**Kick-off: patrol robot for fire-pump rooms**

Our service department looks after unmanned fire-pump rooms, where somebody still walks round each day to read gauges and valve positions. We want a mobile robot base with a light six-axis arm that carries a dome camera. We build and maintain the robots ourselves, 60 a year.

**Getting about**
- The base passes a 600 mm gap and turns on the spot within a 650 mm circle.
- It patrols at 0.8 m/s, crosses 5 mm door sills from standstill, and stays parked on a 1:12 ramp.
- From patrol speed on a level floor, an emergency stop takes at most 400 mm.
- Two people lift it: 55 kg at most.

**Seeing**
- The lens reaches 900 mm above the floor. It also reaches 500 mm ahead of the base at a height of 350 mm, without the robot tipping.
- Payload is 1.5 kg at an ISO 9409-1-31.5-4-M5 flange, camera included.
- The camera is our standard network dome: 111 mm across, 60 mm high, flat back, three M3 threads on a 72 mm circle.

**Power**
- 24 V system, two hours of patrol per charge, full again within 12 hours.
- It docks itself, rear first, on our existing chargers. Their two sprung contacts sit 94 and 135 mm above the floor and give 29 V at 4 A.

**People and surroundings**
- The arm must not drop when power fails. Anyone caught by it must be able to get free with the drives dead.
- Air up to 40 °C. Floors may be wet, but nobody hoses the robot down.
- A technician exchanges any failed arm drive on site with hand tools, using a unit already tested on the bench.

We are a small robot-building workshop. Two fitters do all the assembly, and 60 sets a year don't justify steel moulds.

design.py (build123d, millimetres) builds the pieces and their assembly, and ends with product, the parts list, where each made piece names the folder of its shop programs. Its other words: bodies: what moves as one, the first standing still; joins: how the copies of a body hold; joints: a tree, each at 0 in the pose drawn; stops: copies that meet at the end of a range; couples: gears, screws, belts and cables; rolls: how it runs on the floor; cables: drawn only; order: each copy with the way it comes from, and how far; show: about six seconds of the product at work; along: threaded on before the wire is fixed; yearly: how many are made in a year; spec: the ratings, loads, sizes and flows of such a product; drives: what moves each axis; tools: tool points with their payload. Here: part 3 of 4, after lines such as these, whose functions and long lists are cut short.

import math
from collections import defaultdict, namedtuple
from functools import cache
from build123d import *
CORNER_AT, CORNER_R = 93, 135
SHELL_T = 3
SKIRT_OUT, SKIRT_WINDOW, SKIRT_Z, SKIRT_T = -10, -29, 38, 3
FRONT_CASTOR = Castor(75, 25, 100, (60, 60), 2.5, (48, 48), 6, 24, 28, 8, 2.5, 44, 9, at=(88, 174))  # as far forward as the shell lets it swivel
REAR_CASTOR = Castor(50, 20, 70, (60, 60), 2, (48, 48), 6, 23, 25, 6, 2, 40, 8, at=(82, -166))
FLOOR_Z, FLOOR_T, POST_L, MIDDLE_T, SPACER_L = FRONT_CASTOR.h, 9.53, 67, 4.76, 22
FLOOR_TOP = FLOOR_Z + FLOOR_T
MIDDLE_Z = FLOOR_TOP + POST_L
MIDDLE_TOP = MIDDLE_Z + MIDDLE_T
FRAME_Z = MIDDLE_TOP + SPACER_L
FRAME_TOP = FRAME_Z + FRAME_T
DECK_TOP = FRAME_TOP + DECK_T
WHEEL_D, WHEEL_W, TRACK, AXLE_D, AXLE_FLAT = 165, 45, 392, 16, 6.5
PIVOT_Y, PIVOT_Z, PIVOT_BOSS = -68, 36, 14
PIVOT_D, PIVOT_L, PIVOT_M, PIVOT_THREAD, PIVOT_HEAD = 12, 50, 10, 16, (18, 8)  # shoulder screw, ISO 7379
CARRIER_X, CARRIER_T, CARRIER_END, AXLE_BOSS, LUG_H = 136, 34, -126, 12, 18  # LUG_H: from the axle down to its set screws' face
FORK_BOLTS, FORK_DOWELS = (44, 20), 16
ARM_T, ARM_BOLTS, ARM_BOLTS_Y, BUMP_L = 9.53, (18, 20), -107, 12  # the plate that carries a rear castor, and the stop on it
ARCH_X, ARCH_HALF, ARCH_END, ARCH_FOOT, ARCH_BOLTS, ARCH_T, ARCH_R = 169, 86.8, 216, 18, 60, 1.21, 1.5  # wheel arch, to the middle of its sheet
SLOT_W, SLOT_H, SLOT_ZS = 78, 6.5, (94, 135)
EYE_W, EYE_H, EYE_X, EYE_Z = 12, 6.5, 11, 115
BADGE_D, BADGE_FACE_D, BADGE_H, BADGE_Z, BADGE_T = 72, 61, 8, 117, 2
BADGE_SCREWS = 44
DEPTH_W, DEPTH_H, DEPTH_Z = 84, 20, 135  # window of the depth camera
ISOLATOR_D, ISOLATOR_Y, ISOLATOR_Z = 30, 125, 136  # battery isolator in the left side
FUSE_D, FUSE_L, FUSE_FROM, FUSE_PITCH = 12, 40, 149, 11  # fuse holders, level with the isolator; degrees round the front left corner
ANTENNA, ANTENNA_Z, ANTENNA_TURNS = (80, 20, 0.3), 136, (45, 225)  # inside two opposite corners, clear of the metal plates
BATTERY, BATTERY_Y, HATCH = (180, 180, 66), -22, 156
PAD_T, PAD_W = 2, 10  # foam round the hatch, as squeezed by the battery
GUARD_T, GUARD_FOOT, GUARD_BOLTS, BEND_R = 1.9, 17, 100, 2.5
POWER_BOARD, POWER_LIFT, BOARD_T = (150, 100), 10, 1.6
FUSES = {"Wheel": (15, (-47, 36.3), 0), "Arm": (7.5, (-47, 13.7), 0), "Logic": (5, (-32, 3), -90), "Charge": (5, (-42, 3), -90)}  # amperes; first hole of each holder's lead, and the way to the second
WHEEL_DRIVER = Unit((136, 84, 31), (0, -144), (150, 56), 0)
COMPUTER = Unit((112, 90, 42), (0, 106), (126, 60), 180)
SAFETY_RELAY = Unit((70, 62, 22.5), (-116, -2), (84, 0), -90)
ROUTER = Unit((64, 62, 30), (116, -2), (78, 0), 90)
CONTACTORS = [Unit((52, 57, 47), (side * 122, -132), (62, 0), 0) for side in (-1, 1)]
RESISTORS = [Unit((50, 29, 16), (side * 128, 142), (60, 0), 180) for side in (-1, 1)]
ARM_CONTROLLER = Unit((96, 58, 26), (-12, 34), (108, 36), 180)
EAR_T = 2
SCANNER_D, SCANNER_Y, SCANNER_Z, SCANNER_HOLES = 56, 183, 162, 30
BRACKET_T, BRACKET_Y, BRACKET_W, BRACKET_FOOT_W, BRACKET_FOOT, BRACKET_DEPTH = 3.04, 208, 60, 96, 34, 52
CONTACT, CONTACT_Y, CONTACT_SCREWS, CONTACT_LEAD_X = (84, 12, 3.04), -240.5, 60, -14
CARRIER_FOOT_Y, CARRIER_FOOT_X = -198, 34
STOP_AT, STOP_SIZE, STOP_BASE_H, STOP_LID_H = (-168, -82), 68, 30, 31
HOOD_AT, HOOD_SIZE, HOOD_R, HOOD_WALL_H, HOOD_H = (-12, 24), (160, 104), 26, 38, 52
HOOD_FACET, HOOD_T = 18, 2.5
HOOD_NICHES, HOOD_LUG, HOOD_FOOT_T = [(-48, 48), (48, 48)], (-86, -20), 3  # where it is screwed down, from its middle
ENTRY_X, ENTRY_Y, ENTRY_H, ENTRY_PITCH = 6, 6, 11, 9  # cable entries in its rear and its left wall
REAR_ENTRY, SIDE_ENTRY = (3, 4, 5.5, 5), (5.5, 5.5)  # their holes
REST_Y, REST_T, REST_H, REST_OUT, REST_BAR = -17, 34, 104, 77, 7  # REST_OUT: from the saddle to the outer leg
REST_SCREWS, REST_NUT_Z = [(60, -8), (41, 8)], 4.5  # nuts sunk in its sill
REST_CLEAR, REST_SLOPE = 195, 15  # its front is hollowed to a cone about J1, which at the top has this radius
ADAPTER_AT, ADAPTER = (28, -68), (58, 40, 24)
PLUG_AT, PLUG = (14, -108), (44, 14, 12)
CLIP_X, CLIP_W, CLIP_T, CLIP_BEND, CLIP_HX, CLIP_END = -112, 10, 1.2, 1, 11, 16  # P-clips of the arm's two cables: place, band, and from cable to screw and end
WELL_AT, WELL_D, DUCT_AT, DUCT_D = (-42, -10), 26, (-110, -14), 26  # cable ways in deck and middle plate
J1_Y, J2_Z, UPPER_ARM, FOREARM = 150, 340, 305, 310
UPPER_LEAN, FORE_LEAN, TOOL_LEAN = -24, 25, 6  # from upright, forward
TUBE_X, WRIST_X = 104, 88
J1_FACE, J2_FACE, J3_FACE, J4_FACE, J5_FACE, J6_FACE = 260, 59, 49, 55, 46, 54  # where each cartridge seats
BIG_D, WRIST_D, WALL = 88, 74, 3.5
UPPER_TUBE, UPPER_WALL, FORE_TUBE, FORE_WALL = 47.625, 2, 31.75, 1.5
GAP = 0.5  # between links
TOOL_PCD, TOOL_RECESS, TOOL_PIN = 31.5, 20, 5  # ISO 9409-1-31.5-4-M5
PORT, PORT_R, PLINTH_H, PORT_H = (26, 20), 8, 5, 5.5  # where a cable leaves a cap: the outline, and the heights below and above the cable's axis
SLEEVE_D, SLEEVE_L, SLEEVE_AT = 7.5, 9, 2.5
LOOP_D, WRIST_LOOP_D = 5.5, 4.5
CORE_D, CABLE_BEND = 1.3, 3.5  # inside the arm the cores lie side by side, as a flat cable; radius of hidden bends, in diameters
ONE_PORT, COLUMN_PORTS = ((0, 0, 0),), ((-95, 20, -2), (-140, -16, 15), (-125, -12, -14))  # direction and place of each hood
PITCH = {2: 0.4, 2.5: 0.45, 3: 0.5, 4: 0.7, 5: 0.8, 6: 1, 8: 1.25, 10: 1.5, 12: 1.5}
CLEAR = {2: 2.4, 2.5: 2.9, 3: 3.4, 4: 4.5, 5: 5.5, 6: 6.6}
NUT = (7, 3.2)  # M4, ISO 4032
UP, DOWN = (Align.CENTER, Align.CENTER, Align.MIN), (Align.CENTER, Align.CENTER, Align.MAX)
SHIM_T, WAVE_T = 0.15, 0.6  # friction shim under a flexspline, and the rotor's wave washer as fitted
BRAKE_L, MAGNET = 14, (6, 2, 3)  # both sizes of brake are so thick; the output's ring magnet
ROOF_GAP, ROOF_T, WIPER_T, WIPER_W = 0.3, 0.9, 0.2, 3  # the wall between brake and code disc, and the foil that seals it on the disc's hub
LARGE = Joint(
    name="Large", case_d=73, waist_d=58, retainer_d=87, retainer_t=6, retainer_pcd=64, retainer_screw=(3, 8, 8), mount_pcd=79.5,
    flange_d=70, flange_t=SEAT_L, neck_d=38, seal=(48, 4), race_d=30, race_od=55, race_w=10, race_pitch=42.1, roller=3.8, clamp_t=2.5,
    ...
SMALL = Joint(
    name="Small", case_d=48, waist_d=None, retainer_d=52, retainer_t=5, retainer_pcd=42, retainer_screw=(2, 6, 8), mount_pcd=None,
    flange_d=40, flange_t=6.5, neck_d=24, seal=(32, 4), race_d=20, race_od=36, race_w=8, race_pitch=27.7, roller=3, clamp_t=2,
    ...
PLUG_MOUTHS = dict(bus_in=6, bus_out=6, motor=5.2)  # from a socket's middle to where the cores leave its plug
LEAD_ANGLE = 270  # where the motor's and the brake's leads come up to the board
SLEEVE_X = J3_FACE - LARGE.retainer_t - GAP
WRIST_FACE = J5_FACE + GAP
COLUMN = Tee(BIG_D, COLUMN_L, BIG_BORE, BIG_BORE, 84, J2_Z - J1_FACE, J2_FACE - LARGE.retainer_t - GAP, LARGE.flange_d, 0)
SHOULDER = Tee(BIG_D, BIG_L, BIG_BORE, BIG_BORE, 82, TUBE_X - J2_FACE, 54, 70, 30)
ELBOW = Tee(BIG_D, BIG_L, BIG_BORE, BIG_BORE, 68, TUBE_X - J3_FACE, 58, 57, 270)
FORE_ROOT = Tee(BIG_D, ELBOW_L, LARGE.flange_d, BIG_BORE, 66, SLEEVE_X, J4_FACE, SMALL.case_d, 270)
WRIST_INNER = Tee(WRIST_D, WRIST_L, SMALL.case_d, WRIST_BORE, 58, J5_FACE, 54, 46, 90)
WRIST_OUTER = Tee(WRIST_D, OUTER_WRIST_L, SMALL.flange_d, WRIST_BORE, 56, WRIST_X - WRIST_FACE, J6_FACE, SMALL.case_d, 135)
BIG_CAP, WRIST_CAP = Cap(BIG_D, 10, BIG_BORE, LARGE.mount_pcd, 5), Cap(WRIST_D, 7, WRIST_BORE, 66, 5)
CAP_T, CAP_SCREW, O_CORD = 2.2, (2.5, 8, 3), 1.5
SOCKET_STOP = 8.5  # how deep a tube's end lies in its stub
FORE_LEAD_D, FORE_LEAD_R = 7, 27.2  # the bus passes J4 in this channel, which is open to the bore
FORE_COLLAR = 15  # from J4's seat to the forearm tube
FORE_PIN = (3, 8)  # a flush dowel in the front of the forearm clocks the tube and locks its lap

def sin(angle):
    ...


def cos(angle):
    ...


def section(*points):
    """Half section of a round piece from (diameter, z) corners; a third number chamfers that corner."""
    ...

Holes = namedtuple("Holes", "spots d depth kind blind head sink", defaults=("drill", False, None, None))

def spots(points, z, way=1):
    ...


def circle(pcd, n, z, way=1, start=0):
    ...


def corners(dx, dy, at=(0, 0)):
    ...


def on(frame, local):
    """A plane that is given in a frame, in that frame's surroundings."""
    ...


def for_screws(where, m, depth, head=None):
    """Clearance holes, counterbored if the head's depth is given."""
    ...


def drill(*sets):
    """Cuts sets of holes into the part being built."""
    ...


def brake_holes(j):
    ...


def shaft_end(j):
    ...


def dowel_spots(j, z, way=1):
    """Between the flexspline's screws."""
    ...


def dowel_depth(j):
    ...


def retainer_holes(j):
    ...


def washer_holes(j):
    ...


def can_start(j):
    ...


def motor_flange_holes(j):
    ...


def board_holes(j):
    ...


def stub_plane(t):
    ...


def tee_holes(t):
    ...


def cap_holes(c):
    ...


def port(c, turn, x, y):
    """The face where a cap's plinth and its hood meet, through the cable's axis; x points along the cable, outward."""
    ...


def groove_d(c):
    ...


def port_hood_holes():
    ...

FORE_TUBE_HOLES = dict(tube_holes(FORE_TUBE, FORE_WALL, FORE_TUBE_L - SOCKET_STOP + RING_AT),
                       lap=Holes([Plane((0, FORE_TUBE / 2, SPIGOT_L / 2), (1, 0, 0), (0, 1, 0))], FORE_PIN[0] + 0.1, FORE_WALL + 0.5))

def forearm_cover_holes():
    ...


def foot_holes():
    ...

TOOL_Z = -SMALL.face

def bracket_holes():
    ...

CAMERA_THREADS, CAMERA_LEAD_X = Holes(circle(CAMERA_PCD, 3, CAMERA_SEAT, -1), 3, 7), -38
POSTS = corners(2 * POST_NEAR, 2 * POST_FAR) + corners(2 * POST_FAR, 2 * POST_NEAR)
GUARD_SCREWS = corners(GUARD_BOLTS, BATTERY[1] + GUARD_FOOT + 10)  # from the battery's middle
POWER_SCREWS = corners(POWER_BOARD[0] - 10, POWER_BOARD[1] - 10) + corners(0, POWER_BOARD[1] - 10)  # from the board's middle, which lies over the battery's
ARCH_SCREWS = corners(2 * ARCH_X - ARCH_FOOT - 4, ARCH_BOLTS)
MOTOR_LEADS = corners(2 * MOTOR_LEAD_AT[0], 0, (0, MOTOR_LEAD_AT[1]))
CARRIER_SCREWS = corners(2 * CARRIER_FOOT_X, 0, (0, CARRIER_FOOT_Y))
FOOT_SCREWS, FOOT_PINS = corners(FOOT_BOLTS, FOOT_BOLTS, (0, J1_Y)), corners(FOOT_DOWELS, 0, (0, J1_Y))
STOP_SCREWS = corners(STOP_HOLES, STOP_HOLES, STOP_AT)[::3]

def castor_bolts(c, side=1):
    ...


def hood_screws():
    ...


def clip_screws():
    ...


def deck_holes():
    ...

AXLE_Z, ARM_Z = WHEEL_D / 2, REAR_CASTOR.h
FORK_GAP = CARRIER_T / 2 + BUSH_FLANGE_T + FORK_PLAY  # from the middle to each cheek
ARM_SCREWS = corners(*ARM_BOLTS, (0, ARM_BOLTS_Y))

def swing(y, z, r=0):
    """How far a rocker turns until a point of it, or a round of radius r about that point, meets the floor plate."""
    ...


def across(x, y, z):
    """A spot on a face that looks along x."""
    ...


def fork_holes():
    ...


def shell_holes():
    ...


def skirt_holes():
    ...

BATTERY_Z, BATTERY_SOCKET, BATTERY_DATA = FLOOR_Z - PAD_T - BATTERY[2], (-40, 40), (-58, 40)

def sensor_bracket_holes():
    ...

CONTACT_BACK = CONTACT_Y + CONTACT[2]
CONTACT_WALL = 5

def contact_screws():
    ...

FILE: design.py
def make_contact_carrier():
    """Insulates the charging contacts and the docking sensors; its two legs step over the skirt's flange."""
    back, low, toe = CONTACT_BACK + CONTACT_WALL, FLOOR_TOP + SKIRT_T + 1, CARRIER_FOOT_Y + 8
    bottom, top = SLOT_ZS[0] - CONTACT[1] / 2, SLOT_ZS[1] + CONTACT[1] / 2
    with BuildPart() as carrier:
        with Locations((0, CONTACT_BACK, bottom)):
            Box(CONTACT[0], CONTACT_WALL, top - bottom, align=(Align.CENTER, Align.MIN, Align.MIN))
        with BuildSketch(Plane.YZ.offset(-CARRIER_FOOT_X), Plane.YZ.offset(CARRIER_FOOT_X)):
            Polygon((back, low), (toe - 17, low), (toe - 17, FLOOR_TOP), (toe, FLOOR_TOP), (toe, low + 6), (toe - 17, low + 6), (back, low + 14), align=None)
        extrude(amount=CONTACT[0] / 2 - CARRIER_FOOT_X, both=True)
        with Locations((0, back, SLOT_ZS[0] - 3)):
            Box(4, 2 * CONTACT_WALL, SLOT_ZS[1] - SLOT_ZS[0] - 4, align=UP, mode=Mode.SUBTRACT)  # the lower contact's lead rises here
        drill(contact_screws(), for_screws(spots(CARRIER_SCREWS, low + 6), 4, low + 6 - FLOOR_TOP, low + 2 - FLOOR_TOP),
              Holes([Plane((x, back, EYE_Z), (1, 0, 0), (0, 1, 0)) for x in (-EYE_X, EYE_X)], 5.2, CONTACT_WALL),
              Holes([Plane((CONTACT_LEAD_X, back, SLOT_ZS[1]), (1, 0, 0), (0, 1, 0))], 6, CONTACT_WALL))
    return carrier.part


# ================================================================ on the deck; z = 0 on its top
def entry_width(holes):
    return ENTRY_PITCH * len(holes) + 5


def make_deck_housing():
    """The faceted white cover of the arm's controller. It goes on last, screwed down in two niches and a lug."""
    (w, d), f = HOOD_SIZE, HOOD_FACET
    with BuildPart() as housing:
        for t, mode in ((0, Mode.ADD), (HOOD_T, Mode.SUBTRACT)):
            with BuildSketch(Plane.XY, Plane.XY.offset(HOOD_WALL_H - t / 2)):
                RectangleRounded(w - 2 * t, d - 2 * t, HOOD_R - t)
            with BuildSketch(Plane.XY.offset(HOOD_H - t)), Locations((0, f / 2)):
                RectangleRounded(w - 2 * f - t, d - 2 * f - t, HOOD_R + 4)
            loft(ruled=True, mode=mode)
            if mode is Mode.ADD:
                fillet(housing.edges().filter_by_position(Axis.Z, HOOD_WALL_H - 0.1, HOOD_WALL_H + 0.1), 3)
                skin = housing.part
        with Locations(*HOOD_NICHES):
            Box(15, 15, HOOD_H, align=UP)
        add(skin, mode=Mode.INTERSECT)
        with BuildSketch(Plane.XY.offset(HOOD_FOOT_T)), Locations(*[(x, y + 5) for x, y in HOOD_NICHES]):
            SlotCenterToCenter(10, 10, rotation=90)
        extrude(amount=HOOD_H, mode=Mode.SUBTRACT)
        with BuildSketch(), Locations(HOOD_LUG):
            RectangleRounded(15, 14, 2)
        extrude(amount=HOOD_FOOT_T)
        drill(Holes(spots([*HOOD_NICHES, HOOD_LUG], HOOD_FOOT_T), CLEAR[4], HOOD_FOOT_T))
        with Locations((ENTRY_X, -d / 2, 0)):
            Box(entry_width(REAR_ENTRY), 18, ENTRY_H, align=UP, mode=Mode.SUBTRACT)
        with Locations((-w / 2, ENTRY_Y, 0)):
            Box(18, entry_width(SIDE_ENTRY), ENTRY_H, align=UP, mode=Mode.SUBTRACT)
    return housing.part


def entry_spots(holes):
    return [Plane((ENTRY_PITCH * (k - (len(holes) - 1) / 2), 0, ENTRY_H / 2 - 1), (1, 0, 0), (0, -1, 0)) for k in range(len(holes))]


def make_cable_entry(holes):
    """Rubber block whose groove takes the edge of a notch in the deck housing."""
    w, wall = entry_width(holes), HOOD_T + 0.4
    with BuildPart() as entry:
        Box(w, wall, ENTRY_H, align=UP)
        with GridLocations(0, wall + 2, 1, 2):
            Box(w + 4, 2, ENTRY_H + 2, align=UP)
        drill(*(Holes([spot.offset(5)], d, 10) for spot, d in zip(entry_spots(holes), holes)))
    return entry.part


def make_p_clip():
    """The cable runs along y; the screw is at +x."""
    r, b, upper = (LOOP_D + CLIP_T) / 2, CLIP_BEND + CLIP_T / 2, 1.5 * CLIP_T + 0.02
    fall = math.degrees(math.asin((r + CLIP_T / 2 - upper - b) / (r + b)))
    with BuildPart() as band:
        with BuildLine(Plane.XZ) as path:
            Line((CLIP_END, CLIP_T / 2), (0, CLIP_T / 2))
            CenterArc((0, r + CLIP_T / 2), r, -90, -270 - fall)
            CenterArc(((r + b) * cos(fall), upper + b), b, 180 - fall, 90 + fall)
            Line(((r + b) * cos(fall), upper), (CLIP_END, upper))
        with BuildSketch(Plane((CLIP_END, 0, CLIP_T / 2), (0, 1, 0), (-1, 0, 0))):
            Rectangle(CLIP_W, CLIP_T)
        sweep(path=path.line)
        drill(Holes(spots([(CLIP_HX, 0)], 3), 4.4, 3))
        fillet(band.edges().filter_by(Axis.Z).group_by(Axis.X)[-1], 0.4 * CLIP_W)
    return band.part

def make_arm_rest():
    """The folded upper tube lies in its saddle, on x = 0. The shoulder swings past its hollowed front with room for a finger."""
    saddle, leg, inner = J2_Z - DECK_TOP, REST_OUT, REST_H - REST_BAR
    with BuildPart() as rest:
        with BuildSketch(Plane.XZ) as outline:
            Polygon((-13, 0), (leg, 0), (leg, REST_H), (-28, REST_H), (-21, 83), (-3, 67), (-3, 8), (-13, 4), align=None)
            fillet(outline.vertices().filter_by(lambda v: v.X == leg and v.Y > 0), 12)
            with Locations((0, saddle)):
                Circle(UPPER_TUBE / 2 + 1.5, mode=Mode.SUBTRACT)
            with BuildSketch(mode=Mode.PRIVATE) as window:
                Polygon((8, REST_BAR), (leg - REST_BAR, REST_BAR), (leg - REST_BAR, inner), (38, inner), (8, 70), align=None)
                fillet(window.vertices(), 5)
            add(window.sketch, mode=Mode.SUBTRACT)
        extrude(amount=REST_T / 2, both=True)
        fillet([edge for face in rest.faces().filter_by(Axis.Y) for edge in face.edges() if edge.center().Z > 0.1], 1.5)
        with Locations((-TUBE_X, J1_Y - REST_Y, 0)):
            Cone(*(REST_CLEAR + s * REST_H * sin(REST_SLOPE) / cos(REST_SLOPE) for s in (-1, 1)), 2 * REST_H, align=UP, mode=Mode.SUBTRACT)
        with BuildSketch(Plane.XY.offset(REST_NUT_Z)), Locations(*REST_SCREWS):
            RegularPolygon(NUT[0] / 2 + 0.2, 6, major_radius=False)
        extrude(amount=REST_BAR, mode=Mode.SUBTRACT)
        drill(for_screws(spots(REST_SCREWS, 0, -1), 4, REST_BAR))
    return rest.part


def make_stop_base():
    with BuildPart() as base:
        with BuildSketch():
            RectangleRounded(STOP_SIZE, STOP_SIZE, 4)
        extrude(amount=STOP_BASE_H)
        with Locations((0, 0, 3)):
            Box(STOP_SIZE - 6, STOP_SIZE - 6, STOP_BASE_H, align=UP, mode=Mode.SUBTRACT)
        with Locations(*LID_SCREWS):
            Cylinder(4.5, STOP_BASE_H, align=UP)
        drill(LID_THREADS, for_screws(spots([(x - STOP_AT[0], y - STOP_AT[1]) for x, y in STOP_SCREWS], 3), 4, 3), Holes([GLAND_SPOT], 12, 3))
    return base.part


LID_SCREWS = corners(STOP_SIZE - 12, STOP_SIZE - 12)[1:3]
LID_THREADS = Holes(spots(LID_SCREWS, STOP_BASE_H), 3, 12)
GLAND_SPOT = Plane((-10, -STOP_SIZE / 2, 15), (1, 0, 0), (0, -1, 0))


def make_stop_lid():
    with BuildPart() as lid:
        with BuildSketch():
            RectangleRounded(STOP_SIZE, STOP_SIZE, 4)
        extrude(amount=STOP_LID_H)
        fillet(lid.edges().group_by(Axis.Z)[-1], 2)
        Box(STOP_SIZE - 6, STOP_SIZE - 6, STOP_LID_H - 3, align=UP, mode=Mode.SUBTRACT)
        with Locations((0, 0, STOP_LID_H)):
            Cylinder(22, 2, align=UP)
        with Locations((0, 0, STOP_LID_H - 3)):
            Box(30, 36, 40, align=DOWN)  # two normally closed contact blocks
        with Locations(*LID_SCREWS):
            Cylinder(4.5, STOP_LID_H - 1, align=UP)
        drill(for_screws(spots(LID_SCREWS, STOP_LID_H), 3, STOP_LID_H, STOP_LID_H - 8))
    return lid.part


def make_gland():
    with BuildPart() as gland:
        revolve(section((6, -8), (12, -8), (12, 7), (16.7, 7), (16.7, 17), (12, 22), (6, 22)), Axis.Z)
        with BuildSketch():
            RegularPolygon(7.5, 6, major_radius=False)
            Circle(3, mode=Mode.SUBTRACT)
        extrude(amount=3.5)
    return gland.part


def make_grommet(hole, bore, t):
    with BuildPart() as grommet:
        revolve(section((bore, 1.5), (hole + 3, 1.5, 0.7), (hole + 3, 0), (hole, 0), (hole, -t), (hole + 1.6, -t), (hole, -t - 1.5), (bore, -t - 1.5)), Axis.Z)
    return grommet.part


def make_coupler():
    """Watertight sleeve over the camera's network plug."""
    with BuildPart() as coupler:
        revolve(section((0, 0), (8, 0), (13, 8), (13, 14), (19, 14, 1), (19, 26, 1), (16, 26), (16, 44), (12, 52), (0, 52)), Axis.Z)
    return coupler.part


def make_device(size):
    """A small cased adapter with a socket in each end."""
    with BuildPart() as device:
        Box(*size, align=UP)
        fillet(device.edges().filter_by(Axis.X), 2.5)
        with Locations((0, 0, size[2] / 2)), GridLocations(size[0], 0, 2, 1):
            Box(12, 0.55 * size[1], 0.55 * size[2], mode=Mode.SUBTRACT)
    return device.part


# ================================================================ where everything stands
X, Y, Z = Vector(1, 0, 0), Vector(0, 1, 0), Vector(0, 0, 1)
UPPER_WAY, FORE_WAY, TOOL_WAY = (Vector(0, sin(a), cos(a)) for a in (UPPER_LEAN, FORE_LEAN, TOOL_LEAN))
J2_AT = Vector(0, J1_Y, J2_Z)
J3_AT = J2_AT + UPPER_WAY * UPPER_ARM
J5_AT = J3_AT + FORE_WAY * FOREARM
J6_AT = J5_AT + X * WRIST_X + TOOL_WAY * J6_FACE
TEES = {  # name: sizes, frame, body
    "Column": (COLUMN, Plane((0, J1_Y, J1_FACE), X, Z), "column"),
    "Shoulder": (SHOULDER, Plane(J2_AT + X * J2_FACE, UPPER_WAY, X), "upper arm"),
    "Elbow": (ELBOW, Plane(J3_AT + X * J3_FACE, -UPPER_WAY, X), "upper arm"),
    "Forearm root": (FORE_ROOT, Plane(J3_AT + X * SLEEVE_X, FORE_WAY, -X), "forearm root"),
    "Inner wrist": (WRIST_INNER, Plane(J5_AT + X * J5_FACE, -FORE_WAY, -X), "forearm"),
    "Outer wrist": (WRIST_OUTER, Plane(J5_AT + X * WRIST_FACE, TOOL_WAY, X), "wrist"),
}
TOOL = Plane(J6_AT, X, TOOL_WAY)

places, pieces, bodies, joins, joints, couples, drives, cables = defaultdict(list), {}, defaultdict(list, base=[]), [], [], [], [], []


def at(x=0, y=0, z=0):
    return Plane((x, y, z), X, Z)


def turned(frame, angle):
    return Plane(frame.location * Rot(0, 0, angle))


def flipped(frame):
    return Plane(frame.origin, frame.x_dir, -frame.z_dir)


def put(name, frame, body="base", **entry):
    """Places a copy, lists its piece, and gives the copy's name."""
    places[name].append(frame.location)
    pieces.setdefault(name, entry)
    bodies[body].append(f"{name}-{len(places[name])}")
    return bodies[body][-1]


def made(name, frame, body, material, finish, **more):
    return put(name, frame, body, folder=name.lower().replace(" ", "_"), material=material, finish=finish, **more)


def bought(name, frame, body, what, material, finish, grams, **more):
    return put(name, frame, body, bought=what, material=material, finish=finish, grams=grams, **more)


def step(copies, way, travel):
    return {"put": [copies] if isinstance(copies, str) else list(copies), "from": list(way), "travel": travel}


def group(name, steps, way, travel):
    return [{"group": name, "steps": steps}, step("@" + name, way, travel)]


def threads(*sets):
    return [{"male": False, "d": h.d, "pitch": PITCH.get(h.d, 1), "from": list(s.origin), "to": list(s.origin - s.z_dir * h.depth)} for h in sets for s in h.spots]


def stud(d, length, pitch):
    return [{"male": True, "d": d, "pitch": pitch, "from": [0, 0, 0], "to": [0, 0, -length]}]


SCREW_NAMES = {"ISO4762": "Cap screw", "ISO7380": "Button screw", "ISO10642": "Countersunk screw", "ISO4026": "Set screw", "TAPPING": "Tapping screw"}


def screws(frame, holes, m, length, body="base", standard="ISO4762", finish="blackened steel", room=2):
    """A screw in each of a set of holes; gives the steps that drive them. room: how far above its hole a screw comes free."""
    sunk, steps = holes.head[1] if holes.head else (holes.sink - 2.24 * m) / 2 if holes.sink else 0, {}
    for spot in holes.spots:
        seat = on(frame, spot.offset(-sunk))
        name = put(f"{SCREW_NAMES[standard]} M{m}x{length}" + " stainless" * (finish != "blackened steel"), seat, body, bought=f"{standard} {'M' * (standard != 'TAPPING')}{m}x{length}", finish=finish)
        steps.setdefault(tuple(round(v, 4) for v in seat.z_dir), step([], seat.z_dir, length + sunk + room))["put"].append(name)
    return list(steps.values())


def faces(points, z, way=1):
    """Plain seats for screws' heads."""
    return Holes(spots(points, z, way), 0, 0)


def cable(d, finish, *runs):
    """runs: (body, frame, points in that frame); the cable passes the points in turn. An Axis is a point with the cable's direction."""
    route = [(body, p.located(frame.location) if isinstance(p, Axis) else frame.from_local_coords(tuple(p))) for body, frame, points in runs for p in points]
    path = [p.position if isinstance(p, Axis) else p for _, p in route]
    legs = [(b - a).normalized() for a, b in zip(path, path[1:])]
    ways = [p.direction if isinstance(p, Axis) else (a + b).normalized() for (_, p), a, b in zip(route, legs[:1] + legs, legs + legs[-1:])]
    cables.append({"d": d, "finish": finish, "through": [[body, [round(v, 2) for v in p], [round(v, 3) for v in w]] for (body, _), p, w in zip(route, path, ways)]})


def laid(d, *route):
    """Points of a cable that runs straight from corner to corner, and is bent round each."""
    route, r = [Vector(p) for p in route], CABLE_BEND * d
    legs = [(b - a).normalized() for a, b in zip(route, route[1:])]
    points = [Axis(route[0], legs[0])]
    for corner, u, v in zip(route[1:], legs, legs[1:]):
        half = u.get_angle(v) / 2
        reach, middle = r * sin(half) / cos(half), corner + (v - u).normalized() * (r / cos(half) - r)
        points += [Axis(corner - u * reach, u), Axis(middle, u + v), Axis(corner + v * reach, v)] if half > 12 else [Axis(corner - u * reach, u), Axis(corner + v * reach, v)]
    return points + [Axis(route[-1], legs[-1])]


AL, AL_HARD, SHAFT_STEEL, NYLON = "aluminium 6061-T6", "aluminium 7075-T6", "alloy steel 42CrMo4", "PA12"
WHITE, WHITE_PAINT, BLACK, SILVER = "#ecebe4 plastic", "#ecebe4 paint", "#1b1b1d plastic", "#c4c3c2 paint"
# What is bought for each size of joint, with the grams of its parts. Cams and brake hubs are ordered with a D-bore.
# Rated torque is the motor's x 100 x 0.7, or the gear's if less; peak torque is what the board's current gives.
UNITS = {
    "Large": dict(gear=("strain wave gear set with D-bore cam, cup type, size 20, ratio 100, 40 N m", 130, 56, 84), motor=("frameless torque motor 60 x 10, bore 33, 0.5 N m, 5.5 A", 68, 35, 54),
                  race=("crossed roller ring RB 3010, bore 30, outside 55, width 10", 71, 49), ball=("BEARING 6800", 3.6, 1.8), brake=("thin spring-applied brake 0.62 N m, 24 V, 48 x 14", 120, 10), rated=35, peak=50, speed=90),
    "Small": dict(gear=("strain wave gear set with D-bore cam, cup type, size 11, ratio 100, 5 N m", 25, 10, 15), motor=("frameless torque motor 40 x 8, bore 17, 0.1 N m, 2.7 A", 30, 15, 22),
                  race=("crossed roller ring RB 2008, bore 20, outside 36, width 8", 24, 16), ball=("sealed ball bearing MR126, bore 6, outside 12, width 4", 1.3, 0.6), brake=("thin spring-applied brake 0.06 N m, 24 V, 26 x 14", 32, 2), rated=5, peak=9, speed=120),
}
RATIO = 100
cases = {}  # joint: sizes, frame and body of its cartridge


def cartridge(name, j, case, output, case_body, out_body, moves, axis, limits):
    """One joint. case and output are frames on its axis; moves is the body further out. Gives its steps of assembly and its output flange."""
    size, unit, rotor_body, front, rear = j.name + " ", UNITS[j.name], name + " rotor", -case.z_dir, case.z_dir
    (gear, *gear_g), (motor, *motor_g), (race, *race_g), (ball, *ball_g), (brake, *brake_g) = (unit[k] for k in ("gear", "motor", "race", "ball", "brake"))
    gear_case = made(size + "gear case", case, case_body, AL, "aluminium")
    races = [bought(size + "outer race", case, case_body, race, "bearing steel", "ground steel", race_g[0]), bought(size + "inner race", output, out_body, race, "bearing steel", "ground steel", race_g[1])]
    retainer = made(size + "retainer", case, case_body, AL, "aluminium")
    seal = bought(size + "lip seal", case, case_body, f"shaft seal {j.neck_d} x {j.seal[0]} x {j.seal[1]}", "rubber NBR", "black rubber", j.seal[1])
    flange = made("Forearm flange" if name == "J4" else size + "output flange", output, out_body, AL_HARD, "aluminium")
    rod = made(size + "tail rod", output, out_body, "stainless steel 303", "stainless steel")
    pins = [dowel(on(output, spot), *j.dowel[:2], out_body, flange) for spot in dowel_spots(j, j.hub - dowel_depth(j) + 0.3)]
    clamp = made(size + "clamp disc", output, out_body, AL_HARD, "aluminium")
    shim = bought(size + "friction shim", output, out_body, f"diamond-coated friction shim for gear set {j.pitch_d / 2.54:.0f}", "steel", "nickel", round((j.boss_d ** 2 - j.boss_bore ** 2) * SHIM_T * 0.0054, 2))
    cup = bought(size + "flexspline", output, out_body, gear, "alloy steel", "bright steel", gear_g[1])
    washer = made(size + "cup washer", output, out_body, "stainless steel 304", "stainless steel")
    spline = bought(size + "circular spline", case, case_body, gear, "cast iron", "grey steel", gear_g[0])
    cam = bought(size + "wave generator", case, rotor_body, gear, "bearing steel", "bright steel", gear_g[2])
    clip = put(size + "shaft clip", case.offset(j.ring0 - j.clip[2]), rotor_body, bought=f"DIN6799 {j.clip[0]}")
    motor_flange = made(size + "motor flange", case, case_body, AL, "aluminium")
    shaft = made(size + "rotor shaft", case, rotor_body, SHAFT_STEEL, "steel")
    rotor = bought(size + "rotor", case, rotor_body, motor, "steel ring with neodymium magnets", "nickel", motor_g[2])
    balls = [[bought(size + "bearing " + part, case.offset(z), body, ball, "bearing steel", "ground steel", grams) for part, body, grams in zip(("outer ring", "inner ring"), (case_body, rotor_body), ball_g)] for z in (j.front, j.rear)]
    wave = bought(size + "wave washer", case.offset(j.rear + j.ball[2]), case_body, f"bearing preload wave washer for bore {j.ball[1]}, free height 1.4", "spring steel", "blackened steel", 0.2)
    guide = bought(size + "rod sleeve", case.offset(shaft_end(j) - 3), rotor_body, f"polyimide bearing sleeve {j.rod_d} x {j.shaft_bore} x 3", "polyimide", "brown plastic", round((j.shaft_bore ** 2 - j.rod_d ** 2) * 0.003, 3))
    can = made(size + "motor can", case, case_body, AL, "aluminium")
    liner = bought(size + "lead bush", on(turned(case, LEAD_ANGLE), at(j.lead_r, 0, j.rear)), case_body, f"insulating cable bush {j.lead_d} x {j.lead_d - 0.9:g}", "nylon", WHITE, 0.1)
    stator = [bought(size + "stator", case, case_body, motor, "laminated silicon steel", "steel", motor_g[0])]
    stator += [bought(size + "winding", end, case_body, motor, "copper, potted", "copper", motor_g[1]) for end in (case.offset(j.stack1), flipped(case.offset(j.stack0)))]
    brakes = [bought(size + "brake", case, case_body, brake, "steel", "zinc steel", brake_g[0]), bought(size + "brake disc", case, rotor_body, brake, "friction lining on steel", "dark grey plastic", brake_g[1])]
    code = bought(size + "encoder ring", case, rotor_body, f"reflective code disc {j.code_d} with index, on aluminium hub", "aluminium", "aluminium", round(j.code_d / 12, 1))
    magnet = bought(size + "encoder magnet", output.offset(j.magnet - MAGNET[2]), out_body, "ring magnet 6 x 2 x 3, magnetised across, neodymium", "neodymium magnet", "nickel", 0.57)  # 75 mT at its chip
    cover = made(size + "brake cover", case, case_body, *((AL, "aluminium") if j is LARGE else (NYLON, BLACK)))
    wiper = bought(size + "dust wiper", case.offset(j.roof - WIPER_T), case_body, f"self-adhesive polyimide foil washer {j.code_hub:g} x {j.code_hub + 2 * WIPER_W:g} x {WIPER_T}", "polyimide", "#c98a2b plastic", round(j.code_hub / 280, 2))
    board = made(size + "drive board", case.offset(j.board), case_body, "FR4", "green")
    joins.extend([[seal, retainer, "press"], [liner, can, "glue"], [guide, shaft, "glue"], [rod, flange, "glue"], [rotor, shaft, "glue"], [stator[0], can, "glue"], [code, shaft, "glue"], [magnet, rod, "glue"], [wiper, cover, "glue"],
                  [balls[0][0], motor_flange, "press"], [balls[0][1], shaft, "press"], [balls[1][1], shaft, "press"]])
    outward = 1 if moves == out_body else -1
    joints.append({"name": name, "type": "hinge", "on": case_body if outward > 0 else out_body, "moves": moves, "at": list(case.origin), "axis": list(axis), "range": limits})
    joints.append({"name": rotor_body, "type": "hinge", "on": case_body, "moves": rotor_body, "at": list(case.origin), "axis": list(axis)})
    couples.append({"follows": rotor_body, "drive": name, "ratio": -RATIO * outward, "between": [cam, cup], "unit": True})
    drives.append({"joint": name, "by": [stator[0], rotor], "rated": unit["rated"], "peak": unit["peak"], "speed": unit["speed"], "brake": True})
    cases[name] = j, case, case_body
    input_side = [step(motor_flange, rear, 10), step(balls[0], rear, 10), *group(name + " rotor", [step(shaft, rear, 10), step(rotor, front, 40), step(guide, rear, 6), step(balls[1], rear, 25)], rear, 30),
                  step(cam, front, 20), step(clip, -case.x_dir, 12)]
    steps = [step(gear_case, front, 10), step(races, front, 15), *group(name + " retainer", [step(retainer, front, 10), step(seal, front, 8)], front, 10),
             *screws(case, retainer_holes(j)["case"], *j.retainer_screw[:2], case_body), *group(name + " flange", [step(flange, rear, 10), step(pins, rear, 10)], front, 30), step(clamp, rear, 40), step(shim, rear, 40), step(cup, rear, 40), step(washer, rear, 35),
             *screws(output, washer_holes(j)["cup"], *j.boss_screw[:2], out_body), step(rod, rear, 45), step(spline, rear, 90), *group(name + " input", input_side, rear, 70),
             *screws(case, motor_flange_holes(j)["spline"], *j.ring_screw[:2], case_body),
             *group(name + " motor", [step(can, rear, 10), step([wave, liner], front, 35), step(stator, front, 30)], rear, 50),
             *screws(case, Holes(circle(j.can_pcd, j.can_screw[2], j.plate + (j.can_foot or j.back - j.plate), 1, can_start(j)), 0, 0), *j.can_screw[:2], case_body),
             step(brakes, rear, 20), *screws(case, brake_holes(j), *j.brake_screw[:2], case_body), *group(name + " brake cover", [step(cover, rear, 10), step(wiper, front, 18)], rear, 20),
             step(code, rear, 17), step(magnet, rear, 6), step(board, rear, 10),
             *screws(case.offset(j.board), board_holes(j), *j.board_screw[:2], case_body)]
    return steps, flange


def housing(name):
    t, frame, body = TEES[name]
    return step(made(name + " housing", frame, body, "aluminium A356", SILVER if name in ("Column", "Shoulder") else WHITE_PAINT), Z, 10)


def cap_frame(name):
    t, frame, _ = TEES[name]
    return turned(frame.offset(t.length), t.turn)


def cap(name):
    t, _, body = TEES[name]
    c, frame, ports = BIG_CAP if t.d == BIG_D else WRIST_CAP, cap_frame(name), COLUMN_PORTS if t is COLUMN else ONE_PORT
    size, groove, cord = "Large" if c is BIG_CAP else "Wrist", groove_d(c), LOOP_D if c is BIG_CAP else WRIST_LOOP_D
    lid = made("Column cap" if t is COLUMN else size + " cap", frame, body, NYLON, "#d6d2d0 plastic" if t is COLUMN else WHITE)
    seal = put(size + " cap seal", frame.offset(-2.5), body, bought=f"ORING {int(groove)}x{O_CORD}")
    steps = [*group(name + " cap", [step(lid, Z, 10), step(seal, -frame.z_dir, 6)], frame.z_dir, 15), *screws(frame, cap_holes(c), *CAP_SCREW[:2], body, finish="stainless steel")]
    for seat in (on(frame, port(c, *place)) for place in ports):
        sleeve = bought(size + " port sleeve", on(seat, Plane.YZ.offset(SLEEVE_AT)), body, f"slit rubber cable sleeve {cord} x 8, {SLEEVE_L} long", "rubber EPDM", "black rubber", 0.3)
        steps += [step(sleeve, seat.z_dir, 8), step(made("Port hood", seat, body, NYLON, WHITE), seat.z_dir, 8), *screws(seat, port_hood_holes(), 2.2, 9.5, body, "TAPPING")]
    return steps


def mounted(name, joint, out_x, out_body, moves, axis, limits):
    """A housing with the cartridge that lies in its barrel."""
    t, frame, body = TEES[name]
    j, case = LARGE if t.d == BIG_D else SMALL, turned(frame, t.turn)
    shell = housing(name)
    steps, flange = cartridge(joint, j, case, Plane(frame.origin, out_x, frame.z_dir), body, out_body, moves, axis, limits)
    held = screws(case, retainer_holes(j)["mount"], 3, 8, body) if j is LARGE else ring_screws(name, "front", 18)
    return [shell, *group(joint, steps, -frame.z_dir, 110), *held]


def ring_screws(name, which, length):
    t, frame, body = TEES[name]
    return screws(frame, tee_holes(t)[which], 3, length, body, "ISO10642")


def socket(name, tube):
    t, frame, body = TEES[name]
    seat = on(frame, stub_plane(t).offset(t.stub_l))
    copy = made(name + " socket", seat, body, AL, "aluminium" if t is SHOULDER else WHITE_PAINT)
    joins.append([copy, tube, "glue"])
    return step(copy, -seat.z_dir, 30)


def dowel(frame, d, length, body, tight):
    pin = put(f"Dowel {d}x{length}", frame, body, bought=f"ISO2338 {d}x{length}")
    joins.append([pin, tight, "press"])
    return pin


def unit_frame(unit):
    return turned(at(*unit.at, DECK_TOP if unit is ARM_CONTROLLER else FLOOR_TOP), unit.turn)


def unit_box(name, unit, what, finish, grams):
    copy = bought(name, unit_frame(unit), "base", what, "aluminium and electronics", finish, grams)
    return [step(copy, Z, 80), *screws(unit_frame(unit), faces(corners(*unit.ears), EAR_T), 4, 8)]


def castor(name, c, side, body):
    """Gives the steps that screw a castor under its seat."""
    (x, y), k = (side * c.at[0], c.at[1]), len(wheels) + 1
    fork, wheel, seat = f"castor fork {k}", f"castor wheel {k}", Plane((x, y, c.h), Y, Z)
    load, grams = (60, (106, 160, 92)) if c is FRONT_CASTOR else (40, (86, 93, 33))
    what = f"swivel castor, top plate {c.plate[0]} x {c.plate[1]}, {c.d} x {c.w} rubber, {load} kg"
    parts = [bought(name + " plate", seat, body, what, "steel", "zinc steel", grams[0]), bought(name + " fork", seat, fork, what, "steel", "zinc steel", grams[1]),
             bought(name + " wheel", seat, wheel, what, "rubber on polypropylene", "dark grey rubber", grams[2])]
    joints.extend([{"name": fork, "type": "hinge", "on": body, "moves": fork, "at": [x, y, c.h], "axis": [0, 0, 1]},
                   {"name": wheel, "type": "hinge", "on": fork, "moves": wheel, "at": [x, y - c.trail, c.d / 2], "axis": [1, 0, 0]}])
    wheels.append([wheel, parts[2]])
    return [step(parts, -Z, 20), *screws(at(z=c.h), faces(castor_bolts(c, side), -c.plate_t, -1), c.bolt, 10, body, "ISO7380")]


# ---------------------------------------------------------------- chassis
# Every screw in metal is set with medium thread locker; those in the cartridges are of class 12.9.
FLOOR, BAY, DECK = at(z=FLOOR_Z), at(z=FLOOR_TOP), at(z=DECK_TOP)
wheels, stops = [], []
order = [step(made("Floor plate", FLOOR, "base", "mild steel S235", "black paint"), Z, 10),
         step([made("Post", at(x, y, FLOOR_TOP), "base", "free-cutting steel 11SMnPb30", "zinc steel") for x, y in POSTS], Z, 20), *screws(FLOOR, faces(POSTS, 0, -1), 6, 20, standard="ISO10642")]
HUB_MOTOR = "brushless hub motor wheel 165 x 45, 24 V, 350 W, 5 N m, with bearings, Hall encoder and spring-applied brake 3.2 N m"
for side, name in ((1, "right"), (-1, "left")):
    rocker, wheel = name + " carrier", name + " wheel"
    frame, hanger, axle = at(side * CARRIER_X), Plane((side * CARRIER_X, PIVOT_Y, 0), X * side, Z), Plane((side * TRACK / 2, 0, AXLE_Z), -Z, X * side)
    fork, carrier = made("Rocker fork", hanger, "base", AL, "aluminium"), made("Wheel carrier", frame, rocker, AL, "aluminium")
    pins = [dowel(on(hanger, spot.offset(-7.5)), 6, 16, "base", "Floor plate-1") for spot in fork_holes()["dowels"].spots]
    bushes = [bought("Guide bush", on(frame, across(x, PIVOT_Y, PIVOT_Z)), rocker, "flanged plain bush 12 x 14 x 12, flange 20, plastic", "bearing plastic", "dark grey plastic", 1) for x in (CARRIER_T / 2, -CARRIER_T / 2)]
    pivot = bought("Pivot screw", on(hanger, flipped(across(FORK_GAP, 0, PIVOT_Z))), "base", "shoulder screw 12 x 50, M10, ISO 7379, 12.9", "alloy steel 12.9", "blackened steel", 67,
                   threads=[{**stud(PIVOT_M, PIVOT_THREAD, PITCH[PIVOT_M])[0], "from": [0, 0, -3]}])
    motor = [bought(part, axle, body, HUB_MOTOR, material, finish, grams) for part, body, material, finish, grams in (
        ("Hub motor stator", rocker, "steel and copper", "steel", 1400), ("Hub motor rotor", wheel, "aluminium, steel and magnets", "dark grey paint", 1200), ("Tyre", wheel, "rubber", "black rubber", 400),
        ("Hub brake", rocker, "steel", "zinc steel", 370), ("Hub brake disc", wheel, "friction lining on steel", "dark grey plastic", 30))]
    arm = made("Castor arm", Plane((side * CARRIER_X, 0, ARM_Z + ARM_T * (side < 0)), X * side, Z * side), rocker, "mild steel S235", "black paint")
    bump = bought("Bump stop", at(side * REAR_CASTOR.at[0], REAR_CASTOR.at[1], ARM_Z + ARM_T), rocker, f"hexagon standoff M6 x {BUMP_L}, male and female", "steel", "zinc steel", 9, threads=stud(6, 9, 1))
    low, high = -swing(REAR_CASTOR.at[1] - 5, ARM_Z + ARM_T + BUMP_L), swing(0, AXLE_Z, AXLE_BOSS)
    joins += [[bush, carrier, "press"] for bush in bushes]
    joints += [{"name": rocker, "type": "hinge", "on": "base", "moves": rocker, "at": [side * CARRIER_X, PIVOT_Y, PIVOT_Z], "axis": [1, 0, 0], "range": [low, high], "holds_by": "load"},
               {"name": wheel, "type": "hinge", "on": rocker, "moves": wheel, "at": list(axle.origin), "axis": [1, 0, 0]}]
    stops += [{"joint": rocker, "at": low, "between": [bump, "Floor plate-1"]}, {"joint": rocker, "at": high, "between": [carrier, "Floor plate-1"]}]
    drives.append({"joint": wheel, "by": motor[:2], "rated": 5, "peak": 15, "speed": 696, "brake": True})
    wheels.append([wheel, motor[2]])
    drive = [step(carrier, Z, 10), step(bushes[0], X, 15), step(bushes[1], -X, 15), step(motor, X * side, 45), *screws(frame, faces(corners(20, 0), AXLE_Z - AXLE_FLAT - 10, -1), 6, 10, rocker, "ISO4026"),
             *group(name + " castor", [step(arm, Z, 10), step(bump, Z, 12), *castor("Castor", REAR_CASTOR, side, rocker)], -Y, 50), *screws(frame, faces(ARM_SCREWS, ARM_Z + ARM_T), 6, 20, rocker),
             step(fork, Z, 80), step(pivot, -X * side, PIVOT_L + PIVOT_THREAD + 2)]
    order += [step(pins, -Z, 12), *group(name + " drive", drive, -Z, 110), *screws(hanger, faces(corners(*FORK_BOLTS), FLOOR_TOP), 6, 20, standard="ISO10642"), *castor("Front castor", FRONT_CASTOR, side, "base")]
order += [step(made("Skirt", at(), "base", "ABS", BLACK), Z, 150), *screws(at(), skirt_holes()["top"], 4, 8, standard="ISO7380"),
          step([made("Wheel arch", turned(BAY, turn), "base", "aluminium 5052-H32", "aluminium") for turn in (0, 180)], Z, 80), *screws(BAY, faces(ARCH_SCREWS, ARCH_T), 4, 8),
          step([bought("Motor lead grommet", at(x, y, FLOOR_TOP), "base", "slit rubber grommet for a 20 mm hole, bore 5.5, 9.5 mm panel", "rubber", "black rubber", 3) for x, y in MOTOR_LEADS], Z, 14)]

order += unit_box("Wheel driver", WHEEL_DRIVER, "two-channel hub motor servo driver 24 V (20 to 36), 15 A rated, 30 A peak, CAN, with two brake outputs and an inhibit input", "black paint", 450)
order += unit_box("Computer", COMPUTER, "fanless computer with inertial sensor, CAN and digital inputs, 24 V (9 to 36) 25 W", "dark grey paint", 750)
order += unit_box("Safety relay", SAFETY_RELAY, "two-channel safety relay 24 V with reset input and feedback loop", "yellow plastic", 180)
order += unit_box("Router", ROUTER, "wireless router with four-port Ethernet switch and two RP-SMA antenna sockets, 12 V 5 W", "dark grey paint", 220)
for contactor, resistor in zip(CONTACTORS, RESISTORS):
    order += unit_box("Contactor", contactor, "mini contactor, 3 NO 20 A DC and 1 NC mirror contact, coil 24 V 3.5 W with suppressor", "light grey plastic", 175)
    order += unit_box("Braking resistor", resistor, "aluminium-housed resistor 10 ohm 50 W, with lead and plug", "aluminium", 40)
contacts = [step(made("Contact carrier", at(), "base", NYLON, BLACK), Z, 10), step([made("Charging contact", Plane((0, CONTACT_Y, z), X, Y), "base", "brass C260", "nickel") for z in SLOT_ZS], -Y, 10),
            *screws(at(), contact_screws(), 3, 8, standard="ISO10642")]
eyes = [bought("Docking sensor", Plane((x, CONTACT_BACK - 2, EYE_Z), X, Y), "base", "infrared docking receiver, 5 mm, 5 V", "epoxy", BLACK, 0.4) for x in (-EYE_X, EYE_X)]
joins += [[eye, "Contact carrier-1", "glue"] for eye in eyes]
order += [*group("contacts", contacts + [step(eyes, Y, 10)], Z, 80), *screws(BAY, faces(CARRIER_SCREWS, 4), 4, 10)]
sensors = [step(made("Sensor bracket", BAY, "base", "aluminium 5052-H32", "aluminium"), Z, 10),
           step(bought("Depth camera", Plane((0, BRACKET_Y, DEPTH_Z), X, Y), "base", "stereo depth camera, USB, 5 V 3 W", "aluminium and electronics", "dark grey paint", 80, threads=threads(Holes(spots(corners(45, 0), 0, -1), 3, 7))), Y, 10),
           *screws(BAY, sensor_bracket_holes()["camera"], 3, 8),
           step(bought("Laser scanner", at(0, SCANNER_Y, SCANNER_Z), "base", "laser scanner 270 degrees, 20 m, 12 V 3 W", "plastic and electronics", BLACK, 150, threads=threads(Holes(spots(corners(SCANNER_HOLES, 0), 0, -1), 3, 7))), Z, 10),
           *screws(BAY, sensor_bracket_holes()["scanner"], 3, 8)]
order += [*group("sensors", sensors, Z, 80), *screws(BAY, sensor_bracket_holes()["foot"], 4, 8)]

# ---------------------------------------------------------------- shell
# The power board hangs in the cover, so buttons, isolator, fuse holders and lamps are wired on the bench. All other leads are plugged through the hatch.
CEILING = flipped(at(0, BATTERY_Y, MIDDLE_Z))
POWER, STANDOFF_THREAD = CEILING.offset(POWER_LIFT), Holes(spots([(0, 0)], POWER_LIFT), 3, 7.5)
cover = [step(made("Middle plate", at(z=MIDDLE_Z), "base", AL, "black paint"), Z, 10),
         step(bought("Duct grommet", at(*DUCT_AT, MIDDLE_TOP), "base", "rubber grommet for a 26 mm hole, bore 23, 4.8 mm panel", "rubber", "black rubber", 1.5), Z, 8),
         step([bought("Standoff M3x10", on(CEILING, at(*place)), "base", "hexagon standoff M3 x 10, male and female", "brass", "nickel", 1.8, threads=threads(STANDOFF_THREAD) + stud(3, 6, PITCH[3])) for place in POWER_SCREWS], -Z, 10),
         step(made("Power board", POWER, "base", "FR4", "green"), -Z, 20), *screws(POWER, faces(POWER_SCREWS, BOARD_T), 3, 6),
         step(made("Shell", at(), "base", "ABS", "#e4e2d4 plastic"), Z, 140), *screws(at(), shell_holes()["top"], 4, 8, standard="ISO7380", finish="stainless steel")]
PANEL = {"power": ("Power button", 19, 24, "lit panel push button 19 mm, latching, 36 V 5 A, blue ring for 12 to 30 V", "#3d7dff plastic", 22),
         "stop": ("Rear stop switch", 16, 32, "emergency stop button 16 mm, 26 mm head, twist release, 2 NC", BLACK, 18),
         "socket": ("Charge socket", 16, 20, "keyed charging socket 16 mm, 3 poles (plus, minus, drive inhibit), 30 V 7 A, with dust flap", BLACK, 14),
         "isolator": ("Battery isolator", ISOLATOR_D, 40, "battery isolator switch 30 mm, 48 V 50 A, removable handle", BLACK, 70),
         "release": ("Brake release button", 16, 24, "panel push button 16 mm with guard collar, momentary, 36 V 3 A", BLACK, 14),
         **{name: (name + " fuse holder", FUSE_D, FUSE_L, f"sealed panel fuse holder 12 mm, 20 A, slotted cap, with 6.3 x 32 fuse {amperes} A 32 V", BLACK, 12) for name, (amperes, *_) in FUSES.items()}}
for hole, (name, d, length, what, finish, grams) in PANEL.items():
    spot, pitch = shell_holes()[hole].spots[0], PITCH.get(d, 1)
    parts = [bought(name, spot, "base", what, "metal and plastic", finish, grams, threads=stud(d, length, pitch))]
    if hole == "stop":
        parts.append(bought("Rear stop head", spot.offset(2), "base", what, "plastic", "#d5222d plastic", 5))
    nut = bought(f"Panel nut M{d}", spot.offset(-SHELL_T - {FUSE_D: 0.3, ISOLATOR_D: 1}.get(d, 0.15)), "base", f"panel nut M{d} x {pitch}", "brass", "nickel", round(d / 6), threads=threads(Holes(spots([(0, 0)], 0), d, 3)))
    cover += [step(parts, spot.z_dir, length + 8), step(nut, -spot.z_dir, length)]
for spot in shell_holes()["lamps"].spots:
    badge = [made("Badge ring", spot, "base", NYLON, "#b9cdff plastic"), bought("Badge lamp", spot.offset(2), "base", "LED ring 34 mm, blue, 12 V 0.5 W, self-adhesive", "FR4", "#3d7dff plastic", 3),
             made("Badge disc", spot.offset(BADGE_H - BADGE_T), "base", "acrylic", "#1c2530 plastic")]
    joins += [[badge[1], badge[0], "glue"], [badge[2], badge[0], "glue"]]
    cover += [*(step(copy, spot.z_dir, 12) for copy in badge), *screws(spot, faces(corners(0, BADGE_SCREWS), -SHELL_T, -1), 2.5, 8, standard="TAPPING")]
ANTENNAS = [turned(at(*(math.copysign(CORNER_AT, v) for v in (cos(turn), sin(turn)))), turn) for turn in ANTENNA_TURNS]
for frame in ANTENNAS:
    antenna = bought("Antenna", frame, "base", "self-adhesive flexible dipole antenna 80 x 20, 2.4 and 5 GHz, with coaxial lead and RP-SMA plug", "polyimide and copper", BLACK, 1)
    joins.append([antenna, "Shell-1", "glue"])
    cover.append(step(antenna, -frame.x_dir, 15))
order += [*group("cover", cover, Z, 160), step([made("Spacer", at(x, y, MIDDLE_TOP), "base", AL, "black anodised aluminium") for x, y in POSTS], Z, 10)]

# ---------------------------------------------------------------- deck
order.append(step(made("Deck frame", at(z=FRAME_Z), "base", AL, "black paint"), Z, 20))
deck = [step(made("Deck", at(z=FRAME_TOP), "base", AL, "#1e1c1e paint"), Z, 10)]
deck += unit_box("Arm controller", ARM_CONTROLLER, "arm motion controller with Ethernet and CAN, 24 V (9 to 36) 6 W", "dark grey paint", 210)
deck.append(step(bought("Well grommet", at(*WELL_AT, DECK_TOP), "base", "rubber grommet for a 26 mm hole, bore 23, 6.4 mm panel", "rubber", "black rubber", 1.7), Z, 10))
REST = at(TUBE_X, REST_Y, DECK_TOP)

rest = [step(made("Arm rest", REST, "base", NYLON, "#e9e3e2 plastic"), Z, 10),
        step([put("Nut M4", on(REST, spot), bought="ISO4032 M4", finish="stainless steel") for spot in spots(REST_SCREWS, REST_NUT_Z)], Z, 8)]
deck += [*group("rest", rest, Z, 20), *screws(at(z=FRAME_TOP), deck_holes()["rest"], 4, 16, standard="ISO7380")]
order += [*group("deck", deck, Z, 20), *screws(DECK, faces(POSTS, 0), 6, 55, standard="ISO10642", finish="stainless steel"), step(made("Rim", at(z=FRAME_TOP), "base", "acrylic", "#f0e9de plastic"), Z, 10)]
joins.append(["Rim-1", "Deck frame-1", "glue"])  # elastic transfer tape
STOP, STATION = at(*STOP_AT, DECK_TOP), "emergency stop station 68 x 68, 30 mm head, 2 NC"
order += [step(bought("Stop box base", STOP, "base", "enclosure base 68 x 68 for a stop station", "PC", BLACK, 45, threads=threads(Holes([GLAND_SPOT], 12, 3), LID_THREADS)), Z, 10), *screws(DECK, faces(STOP_SCREWS, 3), 4, 8),
          step(put("Stop box gland", on(STOP, GLAND_SPOT), bought="GLAND M12", finish=WHITE), -Y, 12),
          step([bought("Stop box lid", STOP.offset(STOP_BASE_H), "base", STATION, "PC", "#f2b705 plastic", 90), bought("Stop box head", STOP.offset(STOP_BASE_H + STOP_LID_H + 2), "base", STATION, "plastic", "#d5222d plastic", 12)], Z, 25),
          *screws(STOP, faces(LID_SCREWS, STOP_BASE_H + 8), 3, 16)]
for name, place, size, what, finish in (("Camera feed", ADAPTER_AT, ADAPTER, "power-over-Ethernet injector 12 V 10 W", BLACK), ("Bus adapter", PLUG_AT, PLUG, "USB to CAN adapter, 5 V", "steel")):
    copy = bought(name, at(*place, DECK_TOP), "base", what, "plastic and electronics", finish, round(size[0] * size[1] * size[2] / 1000))
    joins.append([copy, "Deck-1", "glue"])  # adhesive hook tape
    order.append(step(copy, Z, 20))

# ---------------------------------------------------------------- arm
FOOT_AT = at(0, J1_Y, DECK_TOP)
order += [step([dowel(at(x, y, DECK_TOP - 16), 6, 20, "base", "Deck frame-1") for x, y in FOOT_PINS], Z, 15)]
stand = [step(made("Foot", FOOT_AT, "base", AL, "aluminium"), Z, 10), *group("column", mounted("Column", "J1", X, "base", "column", Z, [-160, 160]), Z, 30),
         *screws(FOOT_AT, foot_holes()["ring"], 3, 16, standard="ISO10642")]
order += [*group("stand", stand, Z, 20), *screws(FOOT_AT, foot_holes()["bolts"], 6, 25, standard="ISO7380", finish="stainless steel")]

# Through all of J1 and J2, the shoulder with its cap and hood stays 25 mm from the rest.
UPPER = Plane(J2_AT + X * TUBE_X + UPPER_WAY * (SHOULDER.stub_l - SOCKET_STOP), X, UPPER_WAY)
upper_tube = made("Upper tube", UPPER, "upper arm", AL, "aluminium")
upper_arm = [step(upper_tube, Z, 10), socket("Shoulder", upper_tube), socket("Elbow", upper_tube),
             *group("shoulder", mounted("Shoulder", "J2", Z, "column", "upper arm", X, [-100 + UPPER_LEAN, 100 + UPPER_LEAN]), -UPPER_WAY, 25), *ring_screws("Shoulder", "stub", 20),
             *group("elbow", mounted("Elbow", "J3", FORE_WAY, "forearm root", "forearm root", X, [-145 + FORE_LEAN - UPPER_LEAN, 145 + FORE_LEAN - UPPER_LEAN]), UPPER_WAY, 25), *ring_screws("Elbow", "stub", 12)]
order += [*group("upper arm", upper_arm, X, 25), *ring_screws("Column", "stub", 16), {**housing("Forearm root"), "from": [-1, 0, 0], "travel": 25}, *ring_screws("Forearm root", "front", 16)]

J4 = Plane(J3_AT + FORE_WAY * J4_FACE, X, -FORE_WAY)
steps, fore_flange = cartridge("J4", SMALL, J4, J4, "forearm root", "forearm", "forearm", FORE_WAY, [-160, 160])
fore_cover = made("Forearm cover", flipped(J4), "forearm", NYLON, WHITE)
fore_tube = made("Forearm tube", flipped(J4).offset(FORE_COLLAR), "forearm", AL, "aluminium")
fore_pin = dowel(on(flipped(J4).offset(FORE_COLLAR), FORE_TUBE_HOLES["lap"].spots[0].offset(-FORE_PIN[1] - 0.1)), *FORE_PIN, "forearm", fore_flange)
fore_bush = bought("Forearm lead bush", on(J4, at(-FORE_LEAD_R)), "forearm root", f"slit insulating cable bush {FORE_LEAD_D} x 13", "nylon", WHITE, 0.1)
fore_sleeve = bought("Forearm lead sleeve", J4, "forearm", "slit rubber sleeve for a flat cable, 12 x 6", "rubber EPDM", "black rubber", 0.4)
joins += [[fore_tube, fore_flange, "glue"], [fore_sleeve, fore_flange, "glue"], [fore_bush, "Forearm root housing-1", "glue"]]
order += [step(fore_bush, FORE_WAY, 20), *group("J4", steps, FORE_WAY, 90), *ring_screws("Forearm root", "stub", 14), step(fore_sleeve, -X, 10), step(fore_cover, FORE_WAY, 50),
          *screws(flipped(J4), forearm_cover_holes(), 2, 4, "forearm", finish="stainless steel"), step(fore_tube, FORE_WAY, 35), step(fore_pin, FORE_WAY.cross(X), 12), socket("Inner wrist", fore_tube)]
order += [*group("inner wrist", mounted("Inner wrist", "J5", TOOL_WAY, "wrist", "wrist", X, [-110 + TOOL_LEAN - FORE_LEAN, 110 + TOOL_LEAN - FORE_LEAN]), FORE_WAY, 25), *ring_screws("Inner wrist", "stub", 16)]
WRIST = TEES["Outer wrist"][1]
order += [step(dowel(on(WRIST, at(TOOL_PCD / 2, 0, TOOL_Z - GAP - 6)), TOOL_PIN, 10, "wrist", "Small output flange-1"), X, 10), {**housing("Outer wrist"), "from": [1, 0, 0], "travel": 25},
          *screws(WRIST, tee_holes(WRIST_OUTER)["front"], 5, 10, "wrist", "ISO10642")]

steps, tool_flange = cartridge("J6", SMALL, turned(flipped(TOOL), 225), flipped(TOOL), "wrist", "camera", "camera", TOOL_WAY, [-160, 160])  # its plugs lie slantwise in the barrel
CAMERA, DOME = TOOL.offset(GAP), "network mini dome camera 111 x 60, flat base, 4 megapixels, infrared lamps, power over Ethernet 7 W"
camera = [bought("Camera base", CAMERA, "camera", DOME, "aluminium", "#dfe0d6 paint", 110, threads=threads(CAMERA_THREADS))]
camera += [bought(name, CAMERA, "camera", DOME, material, finish, grams) for name, material, finish, grams in (
    ("Camera band", "PC", "#121014 plastic", 30), ("Camera ring", "aluminium", WHITE_PAINT, 45), ("Camera bubble", "PC", "clear", 20), ("Camera liner", "ABS", "#1a1c26 plastic", 12),
    ("Camera lens", "glass and plastic", BLACK, 70), ("Camera board", "FR4", "green", 28))]
steps += [step(dowel(on(TOOL, at(TOOL_PCD / 2, 0, TOOL_Z - 6)), TOOL_PIN, 10, "camera", tool_flange), TOOL_WAY, 10), step(made("Camera bracket", TOOL, "camera", AL, "aluminium"), TOOL_WAY, 25),
          *screws(TOOL, bracket_holes()["flange"], 5, 10, "camera"), step(made("Camera bowl", CAMERA, "camera", NYLON, "#dfe0d6 plastic"), TOOL_WAY, 30), step(camera, TOOL_WAY, 10),
          *screws(TOOL, bracket_holes()["camera"], 3, 30, "camera", "ISO7380")]
order += [*group("camera", steps, TOOL_WAY, 100), *ring_screws("Outer wrist", "stub", 8)]
for name in TEES:
    order += cap(name)
for name, angle, z in (("Long wrist tape", 76, 39), ("Short wrist tape", 112, 31)):
    tape = bought(name, turned(WRIST.offset(z), angle), "wrist", "self-adhesive hook tape 13 wide", "nylon fabric", "#242022 plastic", 0.5)
    joins.append([tape, "Outer wrist housing-1", "glue"])
    order.append(step(tape, turned(WRIST, angle).x_dir, 10))

# ---------------------------------------------------------------- what closes deck and hatch, once every lead is plugged
REAR_ENTRY_AT = at(HOOD_AT[0] + ENTRY_X, HOOD_AT[1] - (HOOD_SIZE[1] - HOOD_T) / 2, DECK_TOP)
SIDE_ENTRY_AT = turned(at(HOOD_AT[0] - (HOOD_SIZE[0] - HOOD_T) / 2, HOOD_AT[1] + ENTRY_Y, DECK_TOP), -90)
entries = [bought(name, place, "base", f"slit rubber cable entry grommet for {len(holes)} cables, {entry_width(holes)} x {ENTRY_H}", "rubber", "black rubber", len(holes))
           for name, place, holes in (("Cable entry", REAR_ENTRY_AT, REAR_ENTRY), ("Side cable entry", SIDE_ENTRY_AT, SIDE_ENTRY))]
clips = [bought("Cable clip", turned(at(x, y - way * CLIP_HX, DECK_TOP), 90 * way), "base", f"nylon P-clip {LOOP_D} mm, 10 wide, M4, black", "PA6", BLACK, 0.65, flexible=True) for (x, y), way in zip(clip_screws(), (-1, 1))]
order += [step(entries + clips, Z, 15), *screws(DECK, faces(clip_screws(), 2 * CLIP_T + 0.02), 4, 8, standard="ISO7380"),
          step(made("Deck housing", at(*HOOD_AT, DECK_TOP), "base", NYLON, "#e6dfe2 plastic"), Z, 60), *screws(DECK, faces(hood_screws(), HOOD_FOOT_T), 4, 8, room=HOOD_H)]
PACK = at(0, BATTERY_Y, BATTERY_Z)
pad = bought("Guard pad", PACK.offset(BATTERY[2]), "base", "self-adhesive foam strip 10 wide, 3 thick when free", "EPDM foam", "black rubber", 3)
tray = [step(made("Battery guard", PACK, "base", "aluminium 5052-H32", "aluminium"), Z, 10),
        step(bought("Battery", PACK, "base", "lithium iron phosphate battery 24 V 18 Ah, 460 Wh, with 30 A fuse, thermistor, and protection board with charge gauge and CAN", "cells in a sealed case", "#1d62c4 plastic", 4400), Z, 75)]
joins.append([pad, "Floor plate-1", "glue"])
order += [step(pad, -Z, 110), *group("battery", tray, -Z, 110), *screws(PACK, faces(GUARD_SCREWS, BATTERY[2] + PAD_T - GUARD_T, -1), 4, 10)]

# ---------------------------------------------------------------- cables of the arm
WORLD, SHEATH, PATCH, RED = at(), "black rubber", "#7fa3cf plastic", "red plastic"
JACKET_END = 1  # under a hood


def port_frame(name, k=0):
    t = TEES[name][0]
    return on(cap_frame(name), port(BIG_CAP if t.d == BIG_D else WRIST_CAP, *(COLUMN_PORTS if t is COLUMN else ONE_PORT)[k]))


def hood(name, k=0):
    """A jacket's straight run from its end under a cap's hood, outward."""
    return TEES[name][2], port_frame(name, k), [Axis((x, 0, 0), X) for x in (JACKET_END, PORT[0] / 2 + 1)]


def back(run):
    return *run[:2], [-p if isinstance(p, Axis) else p for p in run[2][::-1]]


def free(body, *points):
    return body, WORLD, points


def within(frame, *points):
    return [frame.from_local_coords(p) for p in points]


def board_plug(joint, name, out):
    """Where the cores leave a plug on a drive board, and a corner so far in front of it."""
    j, case, _ = cases[joint]
    (x, y, turn), mouth = j.plugs[name], PLUG_MOUTHS.get(name, 2.5)
    return within(case, *((x + s * sin(turn), y - s * cos(turn), j.board + j.board_t + 1) for s in (mouth, mouth + out)))


def cores(joint, name, out, route, housing, k=0, window=(-4.5, 0, 0)):
    """From a plug on a drive board, round corners in the cartridge's frame and up through a cap's window, into the jacket."""
    _, case, body = cases[joint]
    cable(CORE_D, RED, free(body, *laid(CORE_D, *board_plug(joint, name, out), *within(case, *route), *within(port_frame(housing, k), window, (JACKET_END, 0, 0)))))
